We sell feed-axis motors to one large machine-tool builder, and every autumn they sit us down and want 3% off. I'd like our own AC servo motor for their next axes, with a built-in holding brake and position feedback that is absolute over one turn. Volume is 6,000 a year. Works cost has to stay under 420 euros, and because the price is fixed for the year, any material whose price jumps comes out of our margin.

It must give 10.5 N m continuously at 3000 rpm in 45 C air with no fan, and 31 N m for short bursts. Their drive has a 300 V DC link and gives 16 A continuous, 46 A peak. The brake holds 14 N m with the power off and may draw up to 1 A at 24 V. Belts pull on the shaft, so allow 1800 N radial at the middle of the shaft end and 15,000 hours at a mean 2500 rpm. Coolant gets everywhere: IP65.

It has to bolt straight on: pilot 130 j6, 4 mm high, four 14 mm holes on a 215 mm circle, plus four M10 threads on a 165 mm circle. Shaft end 32 k6, 60 mm long, with a keyway for a 10 x 8 x 45 key and an M10 centre thread. Their cables have an M36 x 1.5 power plug and an M23 x 1 feedback plug, and the power cable must run off to the rear. Behind the mounting face we have 330 mm of length, 210 mm of width and 170 mm above the shaft axis. One fitter with a small hoist changes these, so 30 kg at most.

---

**What the axis asks for**

Rated power is 10.5 N m x 314 rad/s = 3.3 kW, and the losses must go into 45 C air without a fan, so heat sets the size of the motor. The belt load sets the front bearing. The cost limit decides the magnets, and the 330 mm of length leaves room for them.

Stations below are measured from the mounting face to the rear.

**Torque from cheap magnets**

The rotor runs in a 105 mm bore, 90 mm long. Rated torque then needs a shear of 10.5 / (π x 0.105 x 0.09 x 0.0525) = 6.7 kPa at the gap, which ferrite can give.

Neodymium is the alternative. Even at 3 mm thick, 24 magnets of the same face weigh 24 x 39 x 22.3 x 3 mm³ x 7.5 g/cm³ = 0.47 kg. At an assumed 80 euros a kilo that is 38 euros, against about 9 for 1.2 kg of ferrite. The difference is 7% of the cost limit, in a material with an unsteady price. It would shorten the motor, but the 330 mm do not call for that. Ferrite wins, at the price of a heavier rotor.

The magnets are 11 mm thick, six poles in four rows. Each row is turned 2.5 degrees from the last, so that together they cover one 10-degree slot pitch and smooth the cogging. At 3000 rpm each 49 g magnet pulls outward with about 210 N. Glue holds it, and an aramid bandage 0.8 mm thick backs the glue. The running gap over the bandage is 0.7 mm.

**Winding and heat**

There are 36 slots with 18 equal coils, one coil side in each slot, so the three phases are alike. Each coil has 18 turns, which gives each phase 108 turns and 0.201 ohm. With 17, rated torque would take an estimated 15.8 A of the drive's 16 A, and the 46 A peak would give 10.5 x 46 / 15.8 = 30.6 N m, just short of 31. With 18, rated torque takes 15.8 x 17/18 = 14.9 A. The estimate is 158 V between lines at 3000 rpm cold, and a 300 V link can give 300/√2 = 212 V. Under load the winding's resistance and inductance take a share of that. It is still to be worked out, since it sets the speed up to which 31 N m can be had.

Copper then loses 3 x 14.9² x 0.201 x 1.37 (hot) = 183 W. Iron, bearings, seal and brake coil bring the total to about 286 W. At 0.19 K/W through housing and flange, the housing stands at 45 + 54 = 99 C and the winding at an estimated 113 C. Three thermistors, one in each phase, trip at 130 C. The slot liners and wedges must be an aramid-polyester laminate of class F, good for 155 C; it isn't in the model yet, which has PET.

**A finned housing without draft**

The housing is a 6063 extrusion, 188 mm across the flats and 187 mm long, with 24 fins running lengthwise. A die-cast housing loses here: one degree of draft over 187 mm is 3.3 mm a side, to be turned out of the bore. The extrusion is sawn, faced and bored in one chucking, so both shields and the stator share one axis.

The laminations are shrunk in with 0.26 mm. Aluminium outgrows steel by 11.5e-6 x 165 x 80 K = 0.15 mm when hot, so a fit of only 0.15 mm would let go.

**The shaft and its two bearings**

The front bearing centre is at 20 mm and the rear one at 217. With 1800 N at the middle of the shaft end, the front bearing sees 1800 x 247/197 = 2260 N. A 6208 (32.5 kN) lasts (32.5/2.26)³ million turns, about 20,000 hours at 2500 rpm. A 6207 (27 kN) would last about 11,400 and miss the target. The rear 6206 sees only 460 N.

The shaft is C45. Its highest nominal bending stress is at the undercut beside the shaft-end shoulder, 31.4 mm across: 1800 x 30 / 3040 mm³ = 18 MPa. Even tripled for the notch, 54 MPa is far below the roughly 200 MPa that C45 bears in rotating bending. The rotor core is pressed on and keyed.

The front bearing locates the shaft. The rear one slides in its bore against a wave spring, because the hot housing outgrows the shaft by 197 x 11.5e-6 x 80 = 0.18 mm between bearings. Warm aluminium also loosens its grip on the outer rings, so an O-ring in each seat keeps the ring from creeping.

**Where the brake goes**

The brake could sit behind the rear bearing or inside the rear end turns. Both places are some 150 mm or more from the locating bearing, so heat shifts the armature against the brake's poles by at least 150 x 11.5e-6 x 80 = 0.14 mm, out of a 0.2 mm gap. So it sits right behind the front bearing, inside the front end turns, where the same sum gives 0.03 mm.

It is a bought permanent-magnet brake, released by current. It pulls an estimated 1310 N hot, less 130 N of spring: 1180 x 0.35 x 0.0365 m = 15.1 N m. The coil takes 18 W / 24 V = 0.75 A.

Its leads must reach the rear, past the stator. They end in a plug on the bearing retainer, which enters a socket on the stator as the drive end goes in. From there a flat duct takes them through a groove in the core's outside.

**Getting the power cable out to the rear**

A plug standing straight up reaches 94 + 20 + about 60 = 174 mm before its cable has begun to bend, over the 170 mm. An elbow on the top flat turns the receptacle to the rear and ends 151 mm above the axis. It is split on a 45-degree slant under a hood. The leads are drawn out of the mouth, crimped in the open, and their slack goes back under the hood.

The M23 feedback socket sits on a flat of the rear cover. The encoder is bought; its hub sits on the shaft's taper, and a flat spring coupling keeps its body from turning.

**Keeping coolant out**

A fluororubber lip seal runs on the 40 mm journal. O-rings seal the shields and the rear cover, and flat gaskets seal the elbow, hood and receptacles. Bare metal lands at the elbow's foot and mouth set the squeeze of their gaskets and carry the earth.

**Tools for 6,000 a year**

Shields, lid, elbow and hood are die-cast in A380, with turning only where shields and lid fit other parts. Housing and cover tube are extruded. The 1.08 million laminations a year come from a progressive die. Shaft, rotor core and end plates are turned from bar and tube.

**Assembly and service**

1. Bond, wind and impregnate the stator, then shrink it into the warm housing.
2. Build the magnet rotor, magnetise and balance it.
3. Fit the front bearing, retainer and brake into the front shield, then press in the rotor.
4. Slide this drive end into the housing until the brake plug mates, and add the rear shield.
5. Fit elbow, receptacle and hood, then encoder and cover.

Four long screws open the encoder cover, and two open the hood.

**Check against the brief**

- 10.5 N m at 3000 rpm in 45 C air, within 16 A: to be tested, 14.9 A estimated.
- 31 N m peak: to be tested. Scaled from the rated current it is 10.5 x 46 / 14.9 = 32.4 N m when warm. The 18 turns fill 49% of the lined slot with copper; whether they go in is to be tried, and with 17 the peak would be missed.
- Brake 14 N m: to be tested, 15.1 estimated. Under 1 A: met, 0.75 A.
- 1800 N for 15,000 hours: met by calculation for bearing fatigue, 20,000; the life of grease and lip seal at about 100 C is to be tested.
- IP65: to be tested.
- Pilot 130 j6, 4 high; four 14 mm holes on 215 and four M10 on 165; shaft end 32 k6 x 60 with 10 x 8 x 45 keyway and M10: met, drawn to these sizes. Cable to the rear: met, the receptacle faces there.
- Both plugs: met for the threads, M36 x 1.5 and M23 x 1. The pin layouts must be asked of the builder before release.
- Absolute over one turn: met by the bought single-turn encoder. Whether the drive reads its sin/cos signals is a question for the builder too.
- Length 330 mm: met, 299 with screw heads. Width 210 mm: missed with a straight feedback plug, met without a plug: the flange is 190, and the plate's rivets stand 96 from the axis. The feedback socket ends 71 mm from the axis, which leaves 34 mm, too little for a straight plug and its cable's bend: to be tested with an angled plug. If that doesn't fit, or the plugs are straight, the socket must be an angled one that points up beside the cover, at some extra cost; its room there is to be checked. Height 170 mm: met, 151.
- Mass 30 kg: met, 26.
- 420 euros: not costed; quotes for 6,000 a year must settle it before release. Ferrite, the extrusions and the die castings serve it. The 4 kg of winding copper can still jump in price, so that price needs fixing for the year.

One weak spot I don't accept without a warning: the housing is too hot to touch at full load. A hot-surface sign sits on its top flat, in front of the elbow, where the fitter sees it on the way to the power plug. Instructions, still to be written, must go in the box with every motor: the builder is to keep it out of reach in the machine, and the fitter to let it cool first. This stays open until the builder agrees. A guard on the motor itself would eat into the 17 K between the winding and its trip.

Weak spots I accept:

- Ferrite makes the rotor heavy, about 0.0067 kg m², which costs acceleration.
- The hot front bearing seat opens to about 0.05 mm of clearance.
- The four brake screw holes open into the flange's recess and rely on thread sealant.
- The hood gasket seals over little more than 2 mm beside its screws.

Still open:

- 18 turns a coil: no release before they have been wound into the slots and tested.
- Slot liners and wedges of class F laminate, not yet in the model that follows: no release with PET.
- Voltage under load: to be worked out before release, for the speed up to which 31 N m can be had.
- Answers from the builder, needed before release: both pin layouts, whether the drive reads sin/cos signals, and whether the hot housing will be kept out of reach.
- Quotes for 6,000 a year, with the copper price fixed: needed before release.
- Angled socket, not yet in the model either: holds up release only if the builder's feedback plugs are straight, or angled ones don't fit in the 34 mm.

design.py (build123d, millimetres) builds the pieces and their assembly, and ends with product, the parts list, where each made piece names the folder of its shop programs. Its other words: bodies: what moves as one, the first standing still; joins: how the copies of a body hold; joints: a tree, each at 0 in the pose drawn; cables: drawn only; order: each copy with the way it comes from, and how far; show: about six seconds of the product at work; stands: false if it is held, hung or bolted down; mounted: what a wall, door or bench holds; in_place: wound, tied or threaded where it sits; carries: the load of its use; yearly: how many are made in a year; spec: the ratings, loads, sizes and flows of such a product; drives: what moves each axis; tools: tool points with their payload. Part 1 of 3:

FILE: design.py
"""Three-phase permanent-magnet servo motor, frame 112: 10.5 N m, 3000 rpm, with holding brake and absolute encoder."""

from functools import cache
from math import acos, ceil, copysign, cos, degrees, radians, sin, sqrt, tan

from build123d import *


# Round pieces are built along their own z, which points to the rear; their y is up.
# A size that ends in _AT is a station, measured from the flange face to the rear.
DRAFT = 1.5
CORE_DRAFT = 3
LEAD_IN = 0.5
SPIGOT_PLAY = 0.04
SHRINK_FIT = 0.06
KEY_FIT = 0.02  # keyways P9 in the shaft, under the key's width
SLIDE_FIT = 0.02  # bore G6, over the floating bearing
N6 = 0.02  # middle of tolerance N6, under the locating bearing
K6 = 0.01  # middle of tolerance k6 on the shaft, and of m6 on the dowels
R6 = 0.04  # middle of tolerance r6, under the brake hub's H7 bore
PITCH = {2.5: 0.45, 3: 0.5, 4: 0.7, 5: 0.8, 6: 1, 10: 1.5}
CLEARANCE = {2.5: 2.9, 3: 3.4, 4: 4.5, 5: 5.5, 6: 6.6}
DRILL_POINT = 140
GASKET_T, GASKET_GAP = 1, 0.8  # free and squeezed
HOOD_GASKET_T, HOOD_GAP = 1.5, 1.15  # thicker, since it lies between two cast faces
LOCK_WASHER = (3.2, 6, 0.4)  # bore, outside, thickness

# Front shield: flange to DIN 42948, pilot 130 j6, bolt circles 215 and 165
FLANGE, FLANGE_T, FLANGE_CORNER_D = 190, 18, 243
PILOT_D, PILOT_BORE, PILOT_H = 130, 120, 4
MOUNT_PCD, MOUNT_D = 215, 14
INNER_PCD, INNER_THREAD_L = 165, 12  # blind M10, since the spigot's O-ring lies behind it
RECESS_AT, RECESS_BLEND, FRONT_WEB_AT = 4.5, 4, 9.5
SEAL_BOSS_D, SEAL_BOSS_BLEND, SEAL_AT = 62, 3, 1.5
CHUCK_PAD_STEPS = [(54, 0, 21), (57, -3.5, 20)]  # each step: from the axis, station of its face, width
PAD_CORE_R, PAD_CORE_L, PAD_CORE_W, PAD_CORE_AT = 59, 9, 5, 3.5  # each pad is cored from behind
POCKET_R0, POCKET_R1, POCKET_DEPTH, POCKET_RIB = 66, 84, 13, 5.5
POCKET_END = [(42, 45), (55, 75)]
EJECTOR_PAD, EJECTOR_PAD_D = (-3, 75), 7
CORNER_POCKET = [(34, 88.5, 2), (34, 83, 2), (48, 76, 10), (56, 68, 7), (66, 71.5, 7), (66, 88.5, 3)]
SCREW_SEAT_AT, SCREW_SEAT_D = 8, 11
BACK_POCKET = [(3.8, 87, 1.9), (16, 86.5, 10), (30, 82.5, 2), (30, 91, 2), (3.8, 91, 1.9)]  # under the housing's flats
BACK_PINS, BACK_PIN_D = [(66.5, 66.5), (88, 71), (71, 88), (49, 49)], 6  # cored where ribs cross
SHIELD_SCREW_X, SHIELD_SCREW_Y, SHIELD_THREAD = 57, 77, 17
FRONT_HUB_D, HUB_BOSS_D, RETAINER_PCD = 89, 10, 96
SPIGOT_L, SPIGOT_WALL, RIB_T = 7, 5, 3.5
RING_GROOVE_W, RING_GROOVE_DEPTH, RING_GROOVE_FROM = 2.8, 1.6, 2  # for a 2 mm cord
DOWEL_D, DOWEL_L, DOWEL_R, DOWEL_HOLE = 4, 12, 88.5, 8  # pressed into the housing
DOWEL_BOSS_W = 13  # in the front shield, between two back pockets
DOWEL_CLEARANCE = 4.4  # in the shields: the spigot alone centres them, and the dowel clocks them within 0.15 degrees

# Housing
HOUSING, HOUSING_END_AT = 188, 205
HOUSING_L = HOUSING_END_AT - FLANGE_T
FIN_SLOTS = [(35, 40.5, 5), (46, 52, 11), (54.5, 61, 11)]  # from, to, depth
FIN_EDGE, FIN_TIP_R, FIN_ROOT_R, VALLEY_R = 63.5, 0.6, 2, 10
FRONT_BORE, STATOR_D, REAR_BORE, REAR_BORE_L = 164, 165, 166, 9
LEAD_HOLE_D, LEAD_HOLE_AT, EARTH_AT = 24, 180.5, 162.5
POWER_LEAD_D = 2.8  # 2.5 mm2 in ETFE
SLEEVE_BORE, SLEEVE_L = 23, 12  # lines the lead hole
LUG_T, LUG_REACH, LUG_H, LUG_WASHER_T = 0.8, 7.5, 10, 0.5  # earth lug
PLATE_L, PLATE_W, PLATE_T, PLATE_R, PLATE_HOLE, PLATE_AT, PLATE_UP = 76, 40, 0.5, 1.5, 2.4, 70, 4
RIVET_PITCH, RIVET_D, RIVET_L, RIVET_HOLE = 70, 2, 5, 6.5
SIGN_AT, SIGN_W, SIGN_H, SIGN_T = 85, 50, 43.3, 0.2  # hot-surface sign, on the top flat in front of the elbow

# Stator: 36 slots, six poles, single-layer chain winding of 18 equal coils
STACK_AT, LAMINATIONS, LAMINATION_T, STATOR_BORE = 75, 180, 0.5, 105
STACK_L = LAMINATIONS * LAMINATION_T
STACK_MID_AT, STACK_END_AT = STACK_AT + STACK_L / 2, STACK_AT + STACK_L
SLOTS, POLES, COIL_SPAN = 36, 6, 5
SLOT_PITCH = 360 / SLOTS
TOOTH_W, SLOT_MOUTH, SLOT_R0, SLOT_R1 = 3.4, 2.4, 53.5, 69.5  # 1.0 T in the teeth, 0.75 T in the yoke
SLOT_END_R = SLOT_R1 * sin(radians(SLOT_PITCH / 2)) - TOOTH_W / 2
STATOR_SHRINK = 0.26  # the hot housing gives up 0.15 of it; 80 MPa in its wall when cold
LINER_T, LINER_CUFF = 0.25, 3
WEDGE_T, WEDGE_LAP, WEDGE_BEND_R = 0.5, 4, 0.5  # a channel whose legs lie inside the liner's
# Each coil has one side in the outer layer of the end turns and one in the inner; the two meet in a knuckle
HEAD_LAYERS = [(66.7, 77.5), (55, 65.8)]  # 5 mm stay free to the housing, for the leads
HEAD_FROM, NECK_L, HEAD_H = 3.5, 4.5, 21
NECK_ANGLE, LEG_ANGLE, LEG_RISE = 9.2, 18.2, 0.64  # a bundle's width round the axis, and its rise in mm a degree
LINK_RADII, LINK_D, LINK_LIFT = (72, 60, 66), 2.8, 0.5  # U, V, W
SENSOR_D, SENSOR_L, SENSOR_SUNK, SENSOR_BELOW = 3, 9, 1, 3.2  # inside a knuckle

# Duct and blind-mating plug of the brake's leads, at the top
DUCT_W, DUCT_H, DUCT_WALL, DUCT_R, DUCT_PLAY, DUCT_PAST = 6, 2.6, 0.4, 80.2, 0.1, 1
DUCT_GROOVE_W, DUCT_GROOVE_R = DUCT_W + 2 * DUCT_PLAY, DUCT_R - DUCT_H / 2 - DUCT_PLAY
BRAKE_PLUG_R, BRAKE_PLUG_PITCH, BRAKE_PLUG_BASE, BRAKE_PLUG_NOSE = 75.5, 20, (26, 7, 3), (8.6, 5, 5)
BRAKE_SOCKET_W, BRAKE_SOCKET_H, BRAKE_SOCKET_L, BRAKE_SOCKET_GAP, SADDLE_L = 13, 10.5, 10.5, 0.5, 5
TAB_W, TAB_TOP = 30, 80

# Shaft: end 32 k6 to DIN 748, keyways to DIN 6885, centre hole DIN 332 M10
END_D, END_L, END_THREAD, END_SINK_D = 32, 60, 22, 15
KEY_ANGLE = 204
RELIEF_R, RELIEF_DEPTH, RELIEF_W, RELIEF_ANGLE = 0.8, 0.3, 2.5, 15  # DIN 509 E at the shoulder, for the grinding wheel and the hub's edge
JOURNAL_D = 40
HUB_SEAT_D, HUB_SEAT_AT = 42, 30
COLLAR_D, COLLAR_AT = 52, 66.5
CORE_SEAT_D, NECK_D, NECK_AT = 45, 37, 174
REAR_JOURNAL_D, STUB_D, STUB_AT = 30, 20, 231
TAPER_D, TAPER_AT, TAPER_L, TAPER, TAPER_THREAD, TAPER_SINK_D = 14, 237, 16, 0.1, 12, 7  # encoder taper 1:10
END_KEY = dict(w=10, h=8, length=45, depth=5, at=-33.5, d=END_D)  # for the coupling's key
HUB_KEY = dict(w=12, h=8, length=20, depth=5, at=55, d=HUB_SEAT_D)
CORE_KEY = dict(w=14, h=9, length=90, depth=5.5, at=STACK_MID_AT, d=CORE_SEAT_D)
KEY_TOP_PLAY = 0.3

# Bearings (bore, outside, width, inner ring's shoulder), circlips (groove, thickness, outside) and seal
FRONT_BEARING, FRONT_BEARING_AT = (JOURNAL_D, 80, 18, 53), 11  # 6208
REAR_BEARING, REAR_BEARING_AT = (REAR_JOURNAL_D, 62, 16, 40), 209  # 6206
BALL_SHARE = 0.3  # a ball's diameter, of outside less bore
FRONT_CLIP, REAR_CLIP, CLIP_PLAY = (37.5, 1.75, 45.5), (28.6, 1.5, 35), 0.1  # grooves to DIN 471
SEAL_D, SEAL_W, SEAL_STOP_D, SEAL_FIT = 52, 7, 50, 0.25  # DIN 3760
RETAINER_AT = FRONT_BEARING_AT + FRONT_BEARING[2]
HUB_FACE_AT = RETAINER_AT  # retainer and brake are screwed down flat on the hub
SHIM_BORE, SHIM_D, SHIM_T = 63, 79.75, 0.2  # DIN 988; chosen by thickness, so that the outer ring lies 0 to 0.05 below the hub's face
SHIM_AT = FRONT_BEARING_AT - SHIM_T
# An O-ring keeps each outer ring from creeping in its warm seat
FRONT_CREEP_RING_AT, REAR_CREEP_RING_AT = FRONT_BEARING_AT + FRONT_BEARING[2] / 2, REAR_BEARING_AT + REAR_BEARING[2] / 2
RETAINER_D, RETAINER_BORE, RETAINER_T = 112, 71, 3  # ground on both faces, since its thickness is part of the brake's gap
SPRING_AT = REAR_BEARING_AT + REAR_BEARING[2]
SPRING_D, SPRING_BORE, SPRING_T, SPRING_ROOM, SPRING_FREE = 61, 52, 0.6, 3, 4.4  # 195 N; 140 to 250 N over 0.4 of tolerance each way
SPRING_PRELOAD = 0.3  # it is drawn nearly as fitted, so far into its seats

# Rotor
CORE_D, CORE_HUB_D, PLATE_SHRINK = 80, 70, 0.09
MAGNET_D, MAGNET_W, MAGNET_L, MAGNET_ROWS, GLUE = 102, 39, 22.3, 4, 0.03
MAGNET_PLAY, CAGE_T, CAGE_RIB_T, CAGE_RIB_H, CAGE_RIB_L = 0.1, 1, 1.2, 3, 8  # glue fills the play
CAGE_D = MAGNET_D - 4 * MAGNET_PLAY
CAGE_FLATS = CAGE_D - 2  # across two flats, which keep what is left of the gates clear of the bandage
MAGNET_PITCH, STAGGER = MAGNET_L + 2 * MAGNET_PLAY + CAGE_T, SLOT_PITCH / MAGNET_ROWS
ROTOR_L = MAGNET_ROWS * MAGNET_PITCH - CAGE_T
ROTOR_AT = STACK_MID_AT - ROTOR_L / 2
BANDAGE_T = 0.8
END_PLATE_T, RIM_L, RIM_BORE, RIM_D = 4, 10, 92, 100
RING_BORE = RIM_D + 2 * BANDAGE_T
EDGE_RING_D, EDGE_RING_L, EDGE_RING_T, RING_SHRINK = 103.8, 5.5, 1.5, 0.25
# A hole in each end of the core, across from the keyways, offsets what the keys leave empty
COUNTER_D, COUNTER_R, COUNTER_DEPTHS = 7, 29, (22, 9)
PUTTY_T, PUTTY_H, PUTTY_ANGLE = 2.5, 5.2, 20

# Holding brake; the spacer is faced to set its gap, with the rotor pressed forward by the wave spring
BRAKE_AT = RETAINER_AT + RETAINER_T
BRAKE_D, BRAKE_BORE, BRAKE_L, BRAKE_FLANGE_D, BRAKE_FLANGE_T, BRAKE_GAP = 86, 59, 25, 108, 4, 0.2
BRAKE_COIL_BORE, BRAKE_COIL_D, BRAKE_COIL_L = 67, 80, 15
BRAKE_MAGNET_BORE, BRAKE_MAGNET_T, POLE_FOOT_T, BYPASS_GAP = 70, 1.5, 2.5, 0.3
OUTER_POLE_AT = BRAKE_AT + BRAKE_FLANGE_T + BRAKE_MAGNET_T
BRAKE_COIL_AT = OUTER_POLE_AT + POLE_FOOT_T
BRAKE_LEAD_AT, BRAKE_LEAD_ANGLE, BRAKE_LEAD_HOLE = 43.5, 70, 4
BRAKE_HUB_D, BRAKE_HUB_AT, SPACER_D, SPACER_BORE = 57, 43, 50, 42.1
BRAKE_PLUG_AT = RETAINER_AT + RETAINER_T
BRAKE_SOCKET_AT = BRAKE_PLUG_AT + BRAKE_PLUG_BASE[2] + BRAKE_SOCKET_GAP
DUCT_AT = BRAKE_SOCKET_AT + BRAKE_SOCKET_L - SADDLE_L

# Rear shield
REAR_D, REAR_RIM_T, EAR_R, EAR_T = 187, 6, 9.5, 13
REAR_FACE_AT, REAR_FACE_D, REAR_CONE_D, REAR_WALL = 232, 110, 164, 4
REAR_HUB_D, REAR_HOLE_D, COVER_BOSS_D, COUPLING_BOSS_D = 70, 40, 8, 6.5

# Feedback cover
COVER_D, COVER_BORE, COVER_END_AT, LID_T = 94, 88, 293, 3
COVER_L = COVER_END_AT - REAR_FACE_AT
COVER_PCD, COVER_RIB_R, COVER_THREAD, COVER_SCREW_L = 97, 4.2, 12.5, 75
COVER_SPIGOT_L, COVER_SPIGOT_BORE = 6, 80
PRY_W, PRY_H, PRY_R, PRY_ANGLE = 10, 1.2, 45, 68  # two notches under the lid's rim, outside the seal
COVER_GROOVE_W, COVER_GROOVE_DEPTH = 2.1, 1.2  # for a 1.5 mm cord
SOCKET_FLANGE, SOCKET_FLANGE_T, SOCKET_PITCH, SOCKET_HOLE = 26, 2.5, 19.8, 18  # M23 flange socket
SOCKET_D, SOCKET_L, SOCKET_TAIL = 23, 19, 4
SOCKET_AT, SOCKET_FLAT_R, SOCKET_FLAT_W, SOCKET_THREAD = 273, 51, 30, 5.8  # on the far side

# Encoder, its coupling and the feedback board
COUPLING_AT = REAR_FACE_AT + COVER_SPIGOT_L
COUPLING_T, COUPLING_D, COUPLING_BORE, COUPLING_PAD_D = 0.3, 66, 54, 6.4
SPOKE_W, SPOKE_L, SPOKE_R, SPOKE_LUG_W = 1, 12, 36, 3.5
COUPLING_PCD, COUPLING_THREAD, ENCODER_PCD = 77, 7, 45
ENCODER_AT = COUPLING_AT + COUPLING_T
ENCODER_D, ENCODER_L, ENCODER_HUB_D, ENCODER_HUB_L, ENCODER_FOOT, ENCODER_POST = 58, 30, 20, 21, 1.5, 4
BOARD_AT = ENCODER_AT + ENCODER_L + ENCODER_POST
BOARD_D, BOARD_BORE, BOARD_T, BOARD_PCD, BOARD_HOLE, BOARD_PLUG_R = 58, 12, 1.6, 49, 2.7, 17
PLUG_AT = BOARD_AT + BOARD_T + 5.7  # top of the board's plugs

# Power elbow: a mitred bend of eight-sided section, split on the slant; the hood lies between two cheeks of the elbow
ELBOW_AT, ELBOW_RISE, SEAM_RISE, SEAM_ANGLE = 174.5, 34, 33.5, 45
BASE, BASE_T, BASE_R, BASE_PITCH, BASE_THREAD = 51, 5.5, 4, 43, 7.5
BASE_BLEND = 0.8
# Lands beside the gaskets take the screws' load and carry the earth, bare metal on bare metal
FOOT_CUT, MOUTH_CUT, HOOD_LAND_L, HOOD_LAND_FROM, LAND_GAP = 12, 12.5, 10, 16, 0.6
ELBOW_L, ELBOW_W, ELBOW_FACE, ELBOW_FACET, ELBOW_DRAFT = 44, 45, 27, 9, 1
ELBOW_WALL, SEAT_T, WINDOW_L, WINDOW_W, ROOM_DRAFT = 3.5, 3, 35, 28, 2  # the hood's seat and the window in it
HOOD_BOSS = [(-4, 32), (4.5, 23.5, 2), (9.5, 28.5, 2), (10, 42.5)]  # under the seat, for the hood's screws
CHEEK_FROM, CHEEK_TOP = -14.5, 47.5
CHEEK_GAP, CHEEK_PLAY = 40, 0.2  # the cheeks set the hood sideways, and keep jets off its gasket
NECK_FROM, NECK_BORE, NECK_BORE_H, NECK_BORE_R, MOUTH, MOUTH_TO, MOUTH_THREAD = 16, 24, 30, 8, 39, 36.5, 8
NECK_STEPS = [(NECK_FROM, 30.5, 37), (25.5, 37, 38), (33, 40, MOUTH)]  # neck, screw block, flange: from, width, height
HOOD_L, HOOD_H, HOOD_RIDGE_W, HOOD_LEDGE, HOOD_EDGE_R, HOOD_TIP = 61.5, 22.5, 30, 8, 1.5, 0.8
HOOD_W = CHEEK_GAP - 2 * CHEEK_PLAY
HOOD_SCREW_Y, HOOD_SEAT, HOOD_SEAT_D = 17, 5.5, 6.4
HOOD_WALL, HOOD_ROOM_W, HOOD_THREAD = 2.5, 24.5, 7
HOOD_RIM, HOOD_END_RIM, HOOD_GASKET_PLAY = 1.2, 2.5, 0.3  # round the gasket's recess
HOOD_PAD_D, HOOD_PAD_H, HOOD_PAD_UP = 5.5, 0.7, 4
RECEPTACLE_FLANGE, RECEPTACLE_FLANGE_T, RECEPTACLE_PITCH = MOUTH, 3, 30
RECEPTACLE_D, RECEPTACLE_L = 36, 20  # thread M36 x 1.5
# Each barrel lies deep in a chamber of its own and each pin stands in a collar: 10 mm of creepage between phases or to earth,
# and 13 mm of creepage and 7 mm of air to the brake's and the sensors' pins
INSERT_D, INSERT_SEAT, INSERT_LIP, COLLAR_H, CHAMBER_DEPTH = 23, 4, 1.5, 3, 3.5
POWER_PIN_D, SIGNAL_PIN_D, BARREL_WALL, BARREL_L, CONTACT_TAIL = 3.6, 1.6, 0.5, 8, 9
PIN_TIP, EARTH_PIN_TIP = 17, 19  # earth makes first and breaks last
POWER_PINS, EARTH_PIN = {"U": (7.1, 3.6), "V": (-7.1, 3.6), "W": (0, 8)}, (0, -0.6)
SIGNAL_PINS = {"B+": (6.5, -6.2), "B-": (-6.5, -6.2), "T1": (2.3, -8.7), "T2": (-2.3, -8.7)}


def polar(radius, angle):
    return radius * cos(radians(angle)), radius * sin(radians(angle))


def bolt_circle(pcd, count, start=0):
    return [polar(pcd / 2, start + k * 360 / count) for k in range(count)]


def corners(x, y):
    return [(x, y), (-x, y), (-x, -y), (x, -y)]


MOUNT_HOLES = bolt_circle(MOUNT_PCD, 4, 45)
INNER_HOLES = bolt_circle(INNER_PCD, 4, 45)
RETAINER_HOLES = bolt_circle(RETAINER_PCD, 4)
SHIELD_HOLES = corners(SHIELD_SCREW_X, SHIELD_SCREW_Y)
COVER_HOLES = bolt_circle(COVER_PCD, 4, 45)
COUPLING_HOLES = bolt_circle(COUPLING_PCD, 2)
ENCODER_HOLES = bolt_circle(ENCODER_PCD, 2, 90)
BOARD_HOLES = bolt_circle(BOARD_PCD, 4, 45)
BRAKE_PLUG_HOLES = [(BRAKE_PLUG_PITCH / 2, BRAKE_PLUG_R), (-BRAKE_PLUG_PITCH / 2, BRAKE_PLUG_R)]
SOCKET_HOLES = corners(SOCKET_PITCH / 2, SOCKET_PITCH / 2)
BASE_HOLES = corners(BASE_PITCH / 2, BASE_PITCH / 2)
RECEPTACLE_HOLES = corners(RECEPTACLE_PITCH / 2, RECEPTACLE_PITCH / 2)
HOOD_HOLES = [(0, HOOD_SCREW_Y), (0, -HOOD_SCREW_Y)]
RIVET_HOLES = [(RIVET_PITCH / 2, 0), (-RIVET_PITCH / 2, 0)]

ON_BASE = (Align.CENTER, Align.CENTER, Align.MIN)
FLIP = Rot(180, 0, 0)
# Faces of housing, cover and elbow, in their own coordinates; z points out of the metal
TOP_FLAT = Plane((0, HOUSING / 2, -FLANGE_T), x_dir=(0, 0, 1), z_dir=(0, 1, 0))
PLATE_SEAT = Plane((-HOUSING / 2, PLATE_UP, PLATE_AT - FLANGE_T), x_dir=(0, 0, 1), z_dir=(-1, 0, 0))
SOCKET_FLAT = Plane((SOCKET_FLAT_R, 0, SOCKET_AT - REAR_FACE_AT), x_dir=(0, 0, 1), z_dir=(1, 0, 0))
SEAM = Plane(Pos(0, 0, SEAM_RISE) * Rot(0, -SEAM_ANGLE, 0))
MOUTH_FACE = Plane((MOUTH_TO, 0, ELBOW_RISE), x_dir=(0, 1, 0), z_dir=(1, 0, 0))


def outline(points, plane=Plane.XY):
    """A closed sketch through (x, y) or (x, y, corner radius)."""
    area = sum(a[0] * b[1] - a[1] * b[0] for a, b in zip(points, points[1:] + points[:1]))
    with BuildSketch(plane) as sketch:
        Polygon(*[p[:2] for p in (points if area > 0 else points[::-1])], align=None)
        for radius in sorted({p[2] for p in points if len(p) > 2}):
            spots = [Vector(p[:2]) for p in points if p[2:] == (radius,)]
            fillet([v for v in sketch.vertices() if any((Vector(v) - s).length < 0.001 for s in spots)], radius)
    return sketch.sketch


def half_section(points):
    """The section of a round piece, through (radius, z)."""
    return outline(points, Plane.XZ)


def side_faces(builder):
    return [f for f in builder.faces() if abs(f.normal_at().Z) < 0.1]


def point_length(d):
    return d / 2 / tan(radians(DRILL_POINT / 2))


def tap_drill(size):
    return size - PITCH[size]


def drill_depth(size, thread):
    """Depth to the drill's tip under a blind thread."""
    return thread + 2 * PITCH[size] + point_length(tap_drill(size))


def blind_hole(d, depth, pilot, tip):
    """A hole down from z = 0, over its pilot hole and the drill's point."""
    with BuildPart() as hole:
        revolve(half_section([(0, 0), (d / 2, 0), (d / 2, -depth), (pilot / 2, -depth),
                              (pilot / 2, point_length(pilot) - tip), (0, -tip)]), Axis.Z)
    return hole.part


def tapped_hole(size, thread):
    return blind_hole(size, thread, tap_drill(size), drill_depth(size, thread))


def reamed_hole(d, tip):
    with BuildPart() as hole:
        revolve(half_section([(0, 0), (d / 2, 0), (d / 2, point_length(d) - tip), (0, -tip)]), Axis.Z)
    return hole.part


def spigot(bore, root, way, length, groove_w, groove_depth):
    """A spigot's outside from its root to its tip, with O-ring groove and lead-in."""
    r, floor = (bore - SPIGOT_PLAY) / 2, bore / 2 - groove_depth
    near, far = RING_GROOVE_FROM, RING_GROOVE_FROM + groove_w
    steps = [(r, 0), (r, near), (floor, near), (floor, far), (r, far), (r, length - LEAD_IN), (r - LEAD_IN, length)]
    return [(radius, root + way * z) for radius, z in steps]


REAR_DEPTH = REAR_FACE_AT - HOUSING_END_AT
FRONT_SPIGOT = spigot(FRONT_BORE, FLANGE_T, 1, SPIGOT_L, RING_GROOVE_W, RING_GROOVE_DEPTH)
REAR_SPIGOT = spigot(REAR_BORE, 0, -1, SPIGOT_L, RING_GROOVE_W, RING_GROOVE_DEPTH)
COVER_SPIGOT = spigot(COVER_BORE, REAR_DEPTH, 1, COVER_SPIGOT_L, COVER_GROOVE_W, COVER_GROOVE_DEPTH)
LID_SPIGOT = spigot(COVER_BORE, 0, -1, COVER_SPIGOT_L, COVER_GROOVE_W, COVER_GROOVE_DEPTH)


def creep_groove(bearing, middle):
    """In a bearing's seat: the radius of its floor, from, to."""
    return bearing[1] / 2 + COVER_GROOVE_DEPTH, middle - COVER_GROOVE_W / 2, middle + COVER_GROOVE_W / 2


FRONT_CREEP_GROOVE = creep_groove(FRONT_BEARING, FRONT_CREEP_RING_AT)
REAR_CREEP_GROOVE = creep_groove(REAR_BEARING, REAR_CREEP_RING_AT - HOUSING_END_AT)


def key_top(key):
    """From the axis to the floor of the hub's keyway."""
    return key["d"] / 2 - key["depth"] + key["h"] + KEY_TOP_PLAY


# ---------------------------------------------------------------- Shields and housing

def ring_pockets():
    with BuildSketch() as pockets:
        Circle(POCKET_R1)
        Circle(POCKET_R0, mode=Mode.SUBTRACT)
        add(outline([(POCKET_RIB / 2, POCKET_END[0][1]), *POCKET_END, (POCKET_RIB / 2, FLANGE / 2)]), mode=Mode.INTERSECT)
        fillet(pockets.vertices(), 2.5)
        mirror(about=Plane.YZ)
        pair = pockets.sketch
        with PolarLocations(0, 4):
            add(pair)
        with Locations(EJECTOR_PAD, (EJECTOR_PAD[0], -EJECTOR_PAD[1])):
            Circle(EJECTOR_PAD_D / 2, mode=Mode.SUBTRACT)
        fillet([v for v in pockets.vertices() if (Vector(v.X, abs(v.Y)) - Vector(EJECTOR_PAD)).length < EJECTOR_PAD_D / 2 + 0.01], 2)
    return pockets.sketch


def eight_pockets(points):
    with BuildSketch() as pockets:
        with PolarLocations(0, 4):
            add(outline(points))
        mirror(about=Plane.YZ)
    return pockets.sketch


def back_pockets():
    """Two under each flat of the housing; those beside the dowel end short of it."""
    with BuildSketch() as pockets:
        for angle in (0, 90, 180, 270):
            points = [(max(x, DOWEL_BOSS_W / 2), y, r) for x, y, r in BACK_POCKET] if angle == 270 else BACK_POCKET
            with Locations(Rot(0, 0, angle)):
                add([outline(points), outline([(-x, y, r) for x, y, r in points[::-1]])])
    return pockets.sketch


def pocket_core(face, depth):
    """A drafted pocket with a rounded floor, which runs 1 mm past its mouth."""
    with BuildPart() as core:
        extrude(face.moved(Pos(0, 0, -1)), depth + 1, dir=(0, 0, 1))
        draft(side_faces(core), Plane.XY, CORE_DRAFT)
        fillet(core.edges().group_by(Axis.Z)[-1], 1)
    return core.part


def front_shield_body(section):
    """The cast features of the front shield, on a turned or an as-cast section."""
    rear = max(p[1] for p in section)
    with BuildPart() as body:
        revolve(half_section(section), Axis.Z)
        with BuildSketch(Plane.XY.offset(-PILOT_H - 1)):
            Rectangle(FLANGE, FLANGE)
            Circle(FLANGE_CORNER_D / 2, mode=Mode.INTERSECT)
            fillet(vertices(), 4)
        extrude(amount=rear + PILOT_H + 2, taper=1, mode=Mode.INTERSECT)
        # Three stepped chucking pads inside the pilot
        for radius, station, width in CHUCK_PAD_STEPS:
            with BuildSketch(Plane.XY.offset(station)):
                with PolarLocations(radius, 3, 30):
                    RectangleRounded(PILOT_BORE / 2 + 1.5 - radius, width, 0.8, align=(Align.MIN, Align.CENTER))
            extrude(amount=RECESS_AT - station + 1, taper=-CORE_DRAFT)
        with BuildSketch(Plane.XY.offset(PAD_CORE_AT)):
            with PolarLocations(PAD_CORE_R, 3, 30):
                SlotOverall(PAD_CORE_L, PAD_CORE_W, rotation=90)
        extrude(amount=FRONT_WEB_AT + 2 - PAD_CORE_AT, taper=-CORE_DRAFT, mode=Mode.SUBTRACT)
        # Bosses for the retainer's screws, and ribs from the hub outward
        with BuildSketch(Plane.XY.offset(rear)):
            with PolarLocations(RETAINER_PCD / 2, 4):
                Circle(HUB_BOSS_D / 2)
                Rectangle(HUB_BOSS_D / 2, HUB_BOSS_D, align=(Align.MAX, Align.CENTER))
        extrude(amount=FRONT_WEB_AT - rear - 1, taper=-DRAFT)
        with BuildSketch(Plane.XY.offset(FLANGE_T - 1)):
            with PolarLocations((FRONT_HUB_D + PILOT_BORE) / 4 + 1.5, 8, 22.5):
                Rectangle((PILOT_BORE - FRONT_HUB_D) / 2 + 4, RIB_T)
        extrude(amount=FRONT_WEB_AT - FLANGE_T, taper=-CORE_DRAFT)
        with BuildSketch(Plane.XY.offset(FLANGE_T + 1)):
            with Locations([spot for pin in BACK_PINS for spot in corners(*pin)]):
                Circle(BACK_PIN_D / 2)
        extrude(amount=-POCKET_DEPTH - 1, taper=CORE_DRAFT, mode=Mode.SUBTRACT)
        add([pocket_core(face, POCKET_DEPTH) for face in ring_pockets().faces() + eight_pockets(CORNER_POCKET).faces()]
            + [Pos(0, 0, FLANGE_T) * FLIP * pocket_core(face, POCKET_DEPTH) for face in back_pockets().faces()], mode=Mode.SUBTRACT)
        with BuildSketch(Plane.XY.offset(SCREW_SEAT_AT)):
            # Each seat runs into the nearest wall of its pocket, and leaves no thin blade in the die
            with Locations([Pos(p) * Rot(0, 0, 225 + 90 * k) for k, p in enumerate(SHIELD_HOLES)]):
                Circle(SCREW_SEAT_D / 2)
                Rectangle(SCREW_SEAT_D - 2, SCREW_SEAT_D - 2, align=(Align.MIN, Align.CENTER))
        extrude(amount=POCKET_DEPTH - SCREW_SEAT_AT + 1, taper=-CORE_DRAFT)
    return body.part


def front_recess():
    """As cast, from the seal's boss to the pilot's face."""
    return [(SEAL_BOSS_D / 2, SEAL_AT), (SEAL_BOSS_D / 2 + SEAL_BOSS_BLEND, RECESS_AT, SEAL_BOSS_BLEND), (PILOT_BORE / 2 - 0.5, RECESS_AT, RECESS_BLEND), (PILOT_BORE / 2, -PILOT_H)]


def pilot_outside():
    return [(PILOT_D / 2 - LEAD_IN, -PILOT_H), (PILOT_D / 2, LEAD_IN - PILOT_H), (PILOT_D / 2, 0)]


def front_hollow():
    """As cast, from the spigot's end to the hub's."""
    inside = FRONT_BORE / 2 - SPIGOT_WALL
    return [(inside, FLANGE_T + SPIGOT_L), (inside - 0.5, FLANGE_T - 0.5, 2), (PILOT_BORE / 2 + 2.5, FLANGE_T - 0.5),
            (PILOT_BORE / 2 + 2, FRONT_WEB_AT, 1.5), (FRONT_HUB_D / 2 + 0.8, FRONT_WEB_AT, 1.5), (FRONT_HUB_D / 2, HUB_FACE_AT)]


def front_bearing_seat():
    """Its shoulder carries the shim, which touches the outer ring only."""
    seat = (FRONT_BEARING[1] - N6) / 2
    return [(seat + LEAD_IN, HUB_FACE_AT), (seat, HUB_FACE_AT - LEAD_IN), (seat, SHIM_AT),
            (RETAINER_BORE / 2, SHIM_AT), (RETAINER_BORE / 2, FRONT_WEB_AT), (SEAL_STOP_D / 2, FRONT_WEB_AT)]


def seal_seat():
    return [(SEAL_STOP_D / 2, SEAL_AT + SEAL_W), (SEAL_D / 2, SEAL_AT + SEAL_W), (SEAL_D / 2, SEAL_AT + LEAD_IN), (SEAL_D / 2 + LEAD_IN, SEAL_AT)]


def make_front_shield():
    section = [*front_recess(), *pilot_outside(), (FLANGE, 0), (FLANGE, FLANGE_T), *FRONT_SPIGOT, *front_hollow(), *front_bearing_seat(), *seal_seat()]
    with BuildPart() as shield:
        add(front_shield_body(section))
        floor, near, far = FRONT_CREEP_GROOVE
        revolve(half_section([(0, near), (floor, near), (floor, far), (0, far)]), Axis.Z, mode=Mode.SUBTRACT)
        with Locations(MOUNT_HOLES):
            Hole(MOUNT_D / 2)
        with Locations(SHIELD_HOLES):
            Hole(CLEARANCE[6] / 2)
        with Locations(RETAINER_HOLES):
            Hole(5 / 2)
        with Locations([Pos(p) * FLIP for p in INNER_HOLES]):
            add(tapped_hole(10, INNER_THREAD_L), mode=Mode.SUBTRACT)
        with Locations((DOWEL_R, 0, FLANGE_T)):
            add(reamed_hole(DOWEL_CLEARANCE, POCKET_DEPTH), mode=Mode.SUBTRACT)
    return shield.part


def housing_corners():
    """The extrusion's outline: on each side a flat between two sets of three fins, and a valley at each corner."""
    top, half = HOUSING / 2, []
    for near, far, depth in FIN_SLOTS:
        half += [(top, near, FIN_TIP_R), (top - depth, near, FIN_ROOT_R), (top - depth, far, FIN_ROOT_R), (top, far, FIN_TIP_R)]
    half.append((top, FIN_EDGE, FIN_TIP_R))
    quarter, points = [*half, (FIN_EDGE, FIN_EDGE, VALLEY_R), *[(y, x, r) for x, y, r in half[::-1]]], []
    for _ in range(4):
        points += quarter
        quarter = [(-y, x, r) for x, y, r in quarter]
    return points


def housing_bore():
    """From the rear: seat of the rear shield, seat of the stator down to its shoulder, seat of the front shield."""
    step, shoulder = HOUSING_L - REAR_BORE_L, STACK_AT - FLANGE_T
    return [(REAR_BORE / 2 + 0.6, HOUSING_L), (REAR_BORE / 2, HOUSING_L - 1.5), (REAR_BORE / 2, step), (STATOR_D / 2, step - 1.5),
            (STATOR_D / 2, shoulder), (FRONT_BORE / 2, shoulder), (FRONT_BORE / 2, 1.5), (FRONT_BORE / 2 + 0.6, 0)]


def make_housing():
    with BuildPart() as housing:
        extrude(outline(housing_corners()), HOUSING_L)
        revolve(half_section([(0, HOUSING_L), *housing_bore(), (0, 0)]), Axis.Z, mode=Mode.SUBTRACT)
        with Locations(FLIP, Pos(0, 0, HOUSING_L)):
            with Locations(SHIELD_HOLES):
                add(tapped_hole(6, SHIELD_THREAD), mode=Mode.SUBTRACT)
            with Locations((DOWEL_R, 0)):
                add(reamed_hole(DOWEL_D, DOWEL_HOLE), mode=Mode.SUBTRACT)
        with Locations(TOP_FLAT):
            with Locations((LEAD_HOLE_AT, 0)):
                Hole(LEAD_HOLE_D / 2, 20)
            with Locations((EARTH_AT, 0)):
                Hole(4 / 2, 20)
            with Locations([(ELBOW_AT + x, y) for x, y in BASE_HOLES]):
                add(tapped_hole(3, BASE_THREAD), mode=Mode.SUBTRACT)
        with Locations(PLATE_SEAT):
            with Locations(RIVET_HOLES):
                add(reamed_hole(RIVET_D, RIVET_HOLE), mode=Mode.SUBTRACT)
    return housing.part


def rear_shield_body(section, face=0):
    """The cast features of the rear shield, on a turned or an as-cast section whose joint face lies at z = face."""
    back, tip = REAR_DEPTH, max(p[1] for p in section)
    with BuildPart() as body:
        with BuildSketch(Plane.XY.offset(face)):
            Circle(REAR_D / 2)
            with Locations(SHIELD_HOLES):
                Circle(EAR_R)
            fillet([v for v in vertices() if abs(Vector(v).length - REAR_D / 2) < 0.01 and abs(v.Y) > 1], 4)
        extrude(amount=REAR_RIM_T - face, taper=CORE_DRAFT)
        with BuildSketch(Plane.XY.offset(REAR_RIM_T)):
            with Locations(SHIELD_HOLES):
                Circle(EAR_R - 0.8)
        extrude(amount=EAR_T - REAR_RIM_T, taper=CORE_DRAFT)
        Hole(REAR_CONE_D / 2 + 0.5)
        revolve(half_section(section), Axis.Z)
        # Bosses for the cover's and the coupling's screws, and ribs round the hub
        with BuildSketch(Plane.XY.offset(back - COVER_THREAD - 4)):
            with Locations(COVER_HOLES):
                Circle(COVER_BOSS_D / 2)
        extrude(amount=COVER_THREAD + 1, taper=-DRAFT)
        with BuildSketch(Plane.XY.offset(back - COVER_THREAD - 3)):
            with PolarLocations((REAR_HUB_D + COVER_PCD) / 4 - 2, 4, 45):
                Rectangle((COVER_PCD - REAR_HUB_D) / 2, RIB_T)
        extrude(amount=COVER_THREAD, taper=-CORE_DRAFT)
        with BuildSketch(Plane.XY.offset(tip)):
            with PolarLocations(COUPLING_PCD / 2, 2):
                Circle(COUPLING_BOSS_D / 2)
                Rectangle(COUPLING_BOSS_D / 2, COUPLING_BOSS_D, align=(Align.MIN, Align.CENTER))
        extrude(amount=back - tip - 1, taper=-CORE_DRAFT)
    return body.part


def rear_hollow():
    """As cast, from the spigot's end along the cone to the hub's face."""
    inside, floor = REAR_BORE / 2 - SPIGOT_WALL, REAR_DEPTH - REAR_WALL
    return [(inside, -SPIGOT_L), (inside - 0.6, 4.5, 3), (REAR_FACE_D / 2 - 1.5, floor, 3), (REAR_HUB_D / 2 + 0.9, floor, 1.5), (REAR_HUB_D / 2, 0)]


def rear_bearing_seat():
    seat, floor = (REAR_BEARING[1] + SLIDE_FIT) / 2, REAR_DEPTH - REAR_WALL
    return [(seat + 1, 0), (seat, 1), (seat, floor), (REAR_HOLE_D / 2, floor), (REAR_HOLE_D / 2, REAR_DEPTH)]


def encoder_well():
    return [(COVER_SPIGOT_BORE / 2 - 0.4, REAR_DEPTH, 1), (COVER_SPIGOT_BORE / 2, REAR_DEPTH + COVER_SPIGOT_L)]


def make_rear_shield():
    back = REAR_DEPTH
    section = [*REAR_SPIGOT, *rear_hollow(), *rear_bearing_seat(), *encoder_well(), *COVER_SPIGOT[::-1],
               (REAR_FACE_D / 2, back), (REAR_CONE_D / 2, REAR_RIM_T), (REAR_SPIGOT[0][0], REAR_RIM_T)]
    with BuildPart() as shield:
        add(rear_shield_body(section))
        floor, near, far = REAR_CREEP_GROOVE
        revolve(half_section([(0, near), (floor, near), (floor, far), (0, far)]), Axis.Z, mode=Mode.SUBTRACT)
        with Locations(SHIELD_HOLES):
            Hole(CLEARANCE[6] / 2)
        with Locations((DOWEL_R, 0)):
            Hole(DOWEL_CLEARANCE / 2)
        with Locations([(x, y, back) for x, y in COVER_HOLES]):
            add(tapped_hole(4, COVER_THREAD), mode=Mode.SUBTRACT)
        with Locations([(x, y, back + COVER_SPIGOT_L) for x, y in COUPLING_HOLES]):
            add(tapped_hole(3, COUPLING_THREAD), mode=Mode.SUBTRACT)
    return shield.part


def cover_outline():
    with BuildSketch() as sketch:
        Circle(COVER_D / 2)
        with PolarLocations(COVER_PCD / 2 - COVER_RIB_R, 4, 45):
            SlotCenterToCenter(2 * COVER_RIB_R, 2 * COVER_RIB_R)
        RectangleRounded(SOCKET_FLAT_R, SOCKET_FLAT_W, 1.5, align=(Align.MIN, Align.CENTER))
        fillet([v for v in sketch.vertices() if abs(Vector(v).length - COVER_D / 2) < 0.01 and abs(v.Y) > 1], 1.5)
    return sketch.sketch


def cover_bore():
    r = COVER_BORE / 2
    return [(r + LEAD_IN, COVER_L), (r, COVER_L - 1.2), (r, 1.2), (r + LEAD_IN, 0)]


def make_cover_tube():
    with BuildPart() as tube:
        extrude(cover_outline(), COVER_L)
        revolve(half_section([(0, COVER_L), *cover_bore(), (0, 0)]), Axis.Z, mode=Mode.SUBTRACT)
        with Locations(COVER_HOLES):
            Hole(CLEARANCE[4] / 2)
        with Locations(SOCKET_FLAT):
            Hole(SOCKET_HOLE / 2, 15)
            with Locations(SOCKET_HOLES):
                add(tapped_hole(2.5, SOCKET_THREAD), mode=Mode.SUBTRACT)
    return tube.part


def pry_notches(face=0):
    """The room for a screwdriver's blade under the lid's rim."""
    with BuildPart() as notches:
        with BuildSketch(Plane.XY.offset(face)):
            with PolarLocations(PRY_R, 2, PRY_ANGLE):
                RectangleRounded(PRY_W, PRY_W, 1, align=(Align.MIN, Align.CENTER))
        extrude(amount=PRY_H - face, taper=CORE_DRAFT)
    return notches.part


def cover_lid_body(outside, face=0):
    """The cast features of the lid, with a turned or an as-cast spigot and the joint face at z = face."""
    with BuildPart() as body:
        extrude(cover_outline().moved(Pos(0, 0, face)), LID_T - face)
        draft(side_faces(body), Plane.XY, CORE_DRAFT)
        fillet(body.edges().group_by(Axis.Z)[-1], 1)
        add(pry_notches(face), mode=Mode.SUBTRACT)
        revolve(half_section([*outside, (0, -COVER_SPIGOT_L), (0, 1), (outside[0][0], 1)]), Axis.Z)
        revolve(half_section([(0, -COVER_SPIGOT_L), (COVER_SPIGOT_BORE / 2, -COVER_SPIGOT_L), (COVER_SPIGOT_BORE / 2 - 0.4, 0, 1), (0, 0)]),
                Axis.Z, mode=Mode.SUBTRACT)
    return body.part


def make_cover_lid():
    with BuildPart() as lid:
        add(cover_lid_body(LID_SPIGOT))
        with Locations(COVER_HOLES):
            Hole(CLEARANCE[4] / 2)
    return lid.part


def make_rating_plate():
    with BuildPart() as plate:
        with BuildSketch():
            RectangleRounded(PLATE_L, PLATE_W, PLATE_R)
            with Locations(RIVET_HOLES):
                Circle(PLATE_HOLE / 2, mode=Mode.SUBTRACT)
        extrude(amount=PLATE_T)
    return plate.part


# ---------------------------------------------------------------- Power elbow

def eight_sides(length, width, face, facet, radius):
    """Corners of a rectangle whose ends narrow to face over the length facet."""
    x, y = length / 2, width / 2
    half = [(x, -face / 2), (x, face / 2), (x - facet, y), (facet - x, y)]
    return [(s * u, s * v, radius) for s in (1, -1) for u, v in half]


def cut_square(size, cut, radius):
    """Corners of a square whose own corners are cut off."""
    return eight_sides(size, size, size - 2 * cut, cut, radius)


def corner_lands(size, radius, cut):
    with BuildSketch() as lands:
        RectangleRounded(size, size, radius)
        Rectangle(sqrt(2) * (size - cut), sqrt(2) * (size - cut), rotation=45, mode=Mode.SUBTRACT)
        fillet([v for v in lands.vertices() if abs(abs(v.X) + abs(v.Y) + cut - size) < 0.01], 0.8)
    return lands.sketch


def elbow_room():
    """The upright passage: it ends under the hood's seat, and opens through a window between the bosses of the hood's screws."""
    height, corner = SEAM_RISE + ELBOW_L / 2, ELBOW_WALL * tan(radians(22.5))
    with BuildPart() as room:
        extrude(outline(eight_sides(ELBOW_L - 2 * ELBOW_WALL, ELBOW_W - 2 * ELBOW_WALL, ELBOW_FACE - 2 * corner, ELBOW_FACET - ELBOW_WALL + corner, 3)),
                height, taper=ROOM_DRAFT)
        split(bisect_by=SEAM.offset(-SEAT_T), keep=Keep.BOTTOM)
        extrude(outline(HOOD_BOSS, Plane.XZ), ELBOW_W, both=True, mode=Mode.SUBTRACT)
        with BuildSketch():
            RectangleRounded(WINDOW_L, WINDOW_W, 4)
        extrude(amount=height, taper=ROOM_DRAFT)
    return room.part


def elbow_bore():
    with BuildPart() as bore:
        with BuildSketch(MOUTH_FACE):
            with Locations((0, SEAM_RISE - ELBOW_RISE)):
                RectangleRounded(NECK_BORE, NECK_BORE_H, NECK_BORE_R)
        extrude(amount=NECK_FROM - 1 - MOUTH_TO, taper=ROOM_DRAFT)
    return bore.part


def elbow_column():
    """The upright part. Its side walls stand past the seam as cheeks, flush with the hood's ledges and with its upper facets."""
    ledge, top, far = SEAM_RISE + sqrt(2) * HOOD_LEDGE, SEAM_RISE + HOOD_L / sqrt(8), ELBOW_L
    over_cheeks = [(-far, SEAM_RISE - far), (CHEEK_FROM, SEAM_RISE + CHEEK_FROM), (CHEEK_FROM + 0.3, ledge + CHEEK_FROM + 0.3), (CHEEK_TOP - ledge, CHEEK_TOP),
                   (CHEEK_TOP - SEAM_RISE, CHEEK_TOP), (far, SEAM_RISE + far), (-far, SEAM_RISE + far)]
    with BuildPart() as column:
        extrude(outline(eight_sides(ELBOW_L, ELBOW_W, ELBOW_FACE, ELBOW_FACET, 2.5)), top + 1, taper=ELBOW_DRAFT)
        extrude(outline(over_cheeks, Plane.XZ), ELBOW_W, both=True, mode=Mode.SUBTRACT)
        with BuildSketch(SEAM):
            Rectangle(2 * HOOD_L, CHEEK_GAP)
        extrude(amount=HOOD_H, taper=-ROOM_DRAFT, mode=Mode.SUBTRACT)
        for side in (1, -1):
            split(bisect_by=Plane((0, side * ELBOW_FACE / 2, top), z_dir=(0, side, 1)), keep=Keep.BOTTOM)
    return column.part


def elbow_outside():
    underside = ELBOW_RISE - MOUTH / 2
    with BuildPart() as elbow:
        for start, width, height in NECK_STEPS:
            with BuildSketch(Plane.XY.offset(underside - 1)):
                with Locations((start, 0)):
                    RectangleRounded(MOUTH_TO + 3 - start, width, 1.2, align=(Align.MIN, Align.CENTER))
            extrude(amount=height + 1, taper=ELBOW_DRAFT)
        split(bisect_by=MOUTH_FACE, keep=Keep.BOTTOM)
        split(bisect_by=Plane(Pos(MOUTH_TO, 0, underside) * Rot(0, -DRAFT, 0)))
        split(bisect_by=SEAM, keep=Keep.BOTTOM)
        add(elbow_column())
        with BuildSketch():
            RectangleRounded(BASE, BASE, BASE_R)
        extrude(amount=BASE_T, taper=DRAFT)
        fillet(elbow.edges().filter_by_position(Axis.Z, BASE_T - 0.01, BASE_T + 0.01).filter_by(Plane.XY), BASE_BLEND)
        extrude(corner_lands(BASE, BASE_R, FOOT_CUT), GASKET_GAP, dir=(0, 0, -1))
        extrude(MOUTH_FACE * corner_lands(MOUTH - 1, 2, MOUTH_CUT - 1), GASKET_GAP, dir=(1, 0, 0))
    return elbow.part


def elbow_casting():
    with BuildPart() as elbow:
        add(elbow_outside())
        add(elbow_room(), mode=Mode.SUBTRACT)
        add(elbow_bore(), mode=Mode.SUBTRACT)
    return elbow.part


def make_elbow():
    with BuildPart() as elbow:
        add(elbow_casting())
        with Locations(BASE_HOLES):
            Hole(CLEARANCE[3] / 2, BASE_T + 1)
        with Locations([SEAM.location * Pos(p) for p in HOOD_HOLES]):
            add(tapped_hole(3, HOOD_THREAD), mode=Mode.SUBTRACT)
        with Locations([MOUTH_FACE.location * Pos(*p, GASKET_GAP) for p in RECEPTACLE_HOLES]):
            add(tapped_hole(3, MOUTH_THREAD), mode=Mode.SUBTRACT)
    return elbow.part


def hood_room():
    """The hollow under the hood: its ends slope like the hood's, and its sides lean in."""
    length, height = HOOD_L - 2 * sqrt(2) * ELBOW_WALL, HOOD_H - HOOD_WALL
    with BuildPart() as room:
        with BuildSketch():
            Rectangle(length, HOOD_ROOM_W)
        with BuildSketch(Plane.XY.offset(height)):
            Rectangle(length - 2 * height, HOOD_ROOM_W - 2 * height * tan(radians(CORE_DRAFT)))
        loft(ruled=True)
        fillet(room.edges().filter_by_position(Axis.Z, 1, height), HOOD_EDGE_R)
    return room.part


def hood_seal_edge(inset, notch_y):
    """The outline of the gasket's recess, or inset from it that of the gasket; a notch on each side passes the land of a screw."""
    length, width, face = HOOD_L - 2 * (HOOD_END_RIM + inset), HOOD_W - 2 * (HOOD_RIM + inset), ELBOW_FACE - 2 * inset
    half = eight_sides(length, width, face, (width - face) / sqrt(2), 2)[:4]
    x = HOOD_LAND_L / 2 + inset
    half[3:3] = [(x, width / 2, 0.8), (x, notch_y, 0.8), (-x, notch_y, 0.8), (-x, width / 2, 0.8)]
    return [(s * u, s * v, r) for s in (1, -1) for u, v, r in half]

def hood_casting():
    end, knee, side, ridge = HOOD_L / 2 + HOOD_H, HOOD_L / 2 - HOOD_H, HOOD_W / 2, HOOD_RIDGE_W / 2
    lean = tan(radians(ELBOW_DRAFT))
    across = [(side, 0), (side - lean * HOOD_LEDGE, HOOD_LEDGE), (ridge, HOOD_LEDGE, 0.6), (ridge - lean * HOOD_H, HOOD_LEDGE + HOOD_H)]
    with BuildPart() as hood:
        # Front, slant and top, with the elbow's facets carried round all three
        extrude(outline([(end, -HOOD_H), (knee, HOOD_H), (-knee, HOOD_H), (-end, -HOOD_H)], Plane.XZ), ELBOW_FACE / 2 + ELBOW_FACET, both=True)
        chamfer(hood.edges().filter_by(Plane.XZ).filter_by_position(Axis.Z, -1, HOOD_H), ELBOW_FACET)
        fillet(hood.edges().filter_by_position(Axis.Z, -1, HOOD_H).filter_by_position(Axis.Y, -ELBOW_FACE / 2 - 0.01, ELBOW_FACE / 2 + 0.01), HOOD_EDGE_R)
        # A ledge on each side of the ridge, and blunt ends
        extrude(outline([*across, *[(-y, *rest) for y, *rest in across[::-1]]], Plane.YZ), HOOD_L / 2 - HOOD_TIP, both=True, mode=Mode.INTERSECT)
        # Sunk seats for the screws, whose scallops run up the ridge
        with BuildSketch(Plane.XY.offset(HOOD_SEAT)):
            with PolarLocations(HOOD_SCREW_Y + HOOD_SEAT_D / 2, 2, 90):
                SlotCenterToCenter(HOOD_SEAT_D, HOOD_SEAT_D)
        extrude(amount=HOOD_H, taper=-ELBOW_DRAFT, mode=Mode.SUBTRACT)
        # Round pad on top
        with Locations(Pos(HOOD_L / 2 - HOOD_PAD_UP, 0, HOOD_PAD_UP) * Rot(0, SEAM_ANGLE, 0)):
            Cone(HOOD_PAD_D / 2 + 1.3, HOOD_PAD_D / 2 - 0.3, 2 * HOOD_PAD_H)
        add(hood_room(), mode=Mode.SUBTRACT)
        extrude(outline(hood_seal_edge(0, HOOD_LAND_FROM)), HOOD_GAP, taper=CORE_DRAFT, mode=Mode.SUBTRACT)
    return hood.part


def make_elbow_hood():
    with BuildPart() as hood:
        add(hood_casting())
        with Locations(HOOD_HOLES):
            Hole(CLEARANCE[3] / 2)
    return hood.part


def square(size, radius):
    return [(x, y, radius) for x, y in corners(size / 2, size / 2)]


# Flat gaskets: outline, window (an outline or a diameter), screw holes, their diameter, and thickness
BASE_GASKET = (cut_square(BASE, FOOT_CUT + LAND_GAP, 2), cut_square(37, 5, 2), [], 0, GASKET_T)
HOOD_GASKET = (hood_seal_edge(HOOD_GASKET_PLAY, HOOD_SCREW_Y - CLEARANCE[3] / 2 - 0.2), [(x, y, 3) for x, y in corners(24.5, HOOD_ROOM_W / 2)], [], 0, HOOD_GASKET_T)
RECEPTACLE_GASKET = (cut_square(MOUTH, MOUTH_CUT + LAND_GAP, 2), NECK_BORE, [], 0, GASKET_T)
SOCKET_GASKET = (square(SOCKET_FLANGE + 1, 3), SOCKET_HOLE, SOCKET_HOLES, 3, GASKET_T)


def make_gasket(edge, window, holes, hole_d, thickness):
    with BuildPart() as gasket:
        extrude(outline(edge), thickness)
        if isinstance(window, list):
            extrude(outline(window), thickness, mode=Mode.SUBTRACT)
        else:
            Hole(window / 2)
        if holes:
            with Locations(holes):
                Hole(hole_d / 2)
    return gasket.part


def make_base_gasket():
    return make_gasket(*BASE_GASKET)


def make_hood_gasket():
    return make_gasket(*HOOD_GASKET)


def make_receptacle_gasket():
    return make_gasket(*RECEPTACLE_GASKET)


def make_socket_gasket():
    return make_gasket(*SOCKET_GASKET)


# ---------------------------------------------------------------- Stator

def slot_flank(inset, x):
    """Half the width of a slot at x, less inset; the teeth have parallel sides."""
    half = radians(SLOT_PITCH / 2)
    return x * tan(half) - (TOOTH_W / 2 + inset) / cos(half)


def slot_shape(inset, start):
    """A round-bottomed slot along x from start outward."""
    radius = SLOT_END_R - inset
    dx, y = polar(radius, 90 + SLOT_PITCH / 2)
    with BuildSketch() as slot:
        with BuildLine():
            Polyline((SLOT_R1 + dx, y), (start, slot_flank(inset, start)), (start, -slot_flank(inset, start)), (SLOT_R1 + dx, -y))
            ThreePointArc((SLOT_R1 + dx, -y), (SLOT_R1 + radius, 0), (SLOT_R1 + dx, y))
        make_face()
    return slot.sketch


def make_lamination():
    with BuildPart() as lamination:
        with BuildSketch():
            Circle((STATOR_D + STATOR_SHRINK) / 2)
            Circle(STATOR_BORE / 2, mode=Mode.SUBTRACT)
            with PolarLocations(0, SLOTS, SLOT_PITCH / 2):
                add(slot_shape(0, SLOT_R0), mode=Mode.SUBTRACT)
            with PolarLocations(SLOT_R0, SLOTS, SLOT_PITCH / 2):
                Rectangle(4, SLOT_MOUTH, mode=Mode.SUBTRACT)
            with Locations((0, DUCT_GROOVE_R)):
                RectangleRounded(DUCT_GROOVE_W, 2 * DUCT_H, 1, align=(Align.CENTER, Align.MIN), mode=Mode.SUBTRACT)
        extrude(amount=LAMINATION_T)
    return lamination.part


def make_slot_liner():
    """Its legs run up under the teeth's tips."""
    with BuildPart() as liner:
        with BuildSketch():
            add(slot_shape(0, SLOT_R0))
            add(slot_shape(LINER_T, SLOT_R0 - 1), mode=Mode.SUBTRACT)
        extrude(amount=STACK_L / 2 + LINER_CUFF, both=True)
    return liner.part


def wedge_face(inset, end):
    """The room inside the wedge's outer face (inset 0) or its inner one, from its back to x = end."""
    back, radius = SLOT_R0 + inset, WEDGE_BEND_R + WEDGE_T - inset
    half = [(back, slot_flank(LINER_T + inset, back), radius), (end, slot_flank(LINER_T + inset, end))]
    return outline([*half, *[(x, -y, *r) for x, y, *r in half[::-1]]])


def wedge_section():
    with BuildSketch() as section:
        add(wedge_face(0, SLOT_R0 + WEDGE_LAP))
        add(wedge_face(WEDGE_T, SLOT_R0 + WEDGE_LAP + 1), mode=Mode.SUBTRACT)
    return section.sketch


def make_slot_wedge():
    with BuildPart() as wedge:
        extrude(wedge_section(), STACK_L / 2 + LINER_CUFF, both=True)
    return wedge.part


LEG_FROM = STACK_L / 2 + HEAD_FROM + NECK_L  # from the middle of the stack
HEAD_TOP, KNUCKLE_ANGLE = LEG_FROM + HEAD_H, COIL_SPAN * SLOT_PITCH / 2
SENSOR_SEAT = Rot(0, 0, KNUCKLE_ANGLE) * Pos(HEAD_LAYERS[0][1] - SENSOR_SUNK - SENSOR_L, 0, HEAD_TOP - SENSOR_BELOW) * Rot(0, 90, 0)


def leg_edges(rise):
    """The angles between which a bundle lies, so far above its neck; it leans toward the coil's other side."""
    ahead = NECK_ANGLE / 2 + rise / LEG_RISE
    behind = max(-NECK_ANGLE / 2, ahead - LEG_ANGLE)
    return behind, min(ahead, 2 * KNUCKLE_ANGLE - behind)


def bundle_section(layer, rise):
    (inner, outer), (a, b) = layer, leg_edges(rise)
    with BuildSketch(Plane.XY.offset(LEG_FROM + rise)) as section:
        with BuildLine():
            ThreePointArc(polar(outer, a), polar(outer, (a + b) / 2), polar(outer, b))
            Line(polar(outer, b), polar(inner, b))
            ThreePointArc(polar(inner, b), polar(inner, (a + b) / 2), polar(inner, a))
            Line(polar(inner, a), polar(outer, a))
        make_face()
    return section.sketch


def coil_side(layer):
    """The bundle in one slot, with its neck and its leg at each end."""
    bend, meet = (LEG_ANGLE - NECK_ANGLE) * LEG_RISE, (KNUCKLE_ANGLE + (LEG_ANGLE - NECK_ANGLE) / 2) * LEG_RISE
    filling = slot_shape(LINER_T, SLOT_R0 + WEDGE_LAP)
    with BuildPart() as side:
        with BuildSketch():
            add(filling)
            add(wedge_face(WEDGE_T, SLOT_R0 + WEDGE_LAP))
        extrude(amount=LEG_FROM - NECK_L)
        loft([slot_shape(LINER_T, SLOT_R0 + WEDGE_T).moved(Pos(0, 0, LEG_FROM - NECK_L)),
              *[bundle_section(layer, rise) for rise in (0, bend, (bend + meet) / 2, meet, HEAD_H)]], ruled=True)
        mirror(about=Plane.XY)
    return side.part


@cache
def make_coil():
    # Drawn as its bundle of wires, with the tape on its end turns
    outer, inner = HEAD_LAYERS
    low = (KNUCKLE_ANGLE - NECK_ANGLE / 2) * LEG_RISE + 1
    with BuildPart() as coil:
        add(coil_side(outer))
        add(Rot(0, 0, 2 * KNUCKLE_ANGLE) * coil_side(inner).mirror(Plane.XZ))
        for way in (1, -1):
            knuckle = [(0, low), (8, low + 4.5), (6, HEAD_H - 0.5), (-6, HEAD_H - 0.5), (-8, low + 4.5)]
            between_layers = Plane(Rot(0, 0, KNUCKLE_ANGLE) * Plane.YZ.offset((outer[0] + inner[1]) / 2).location)
            extrude(outline([(u, way * (LEG_FROM + v)) for u, v in knuckle], between_layers), 2.5, both=True)
    return coil.part
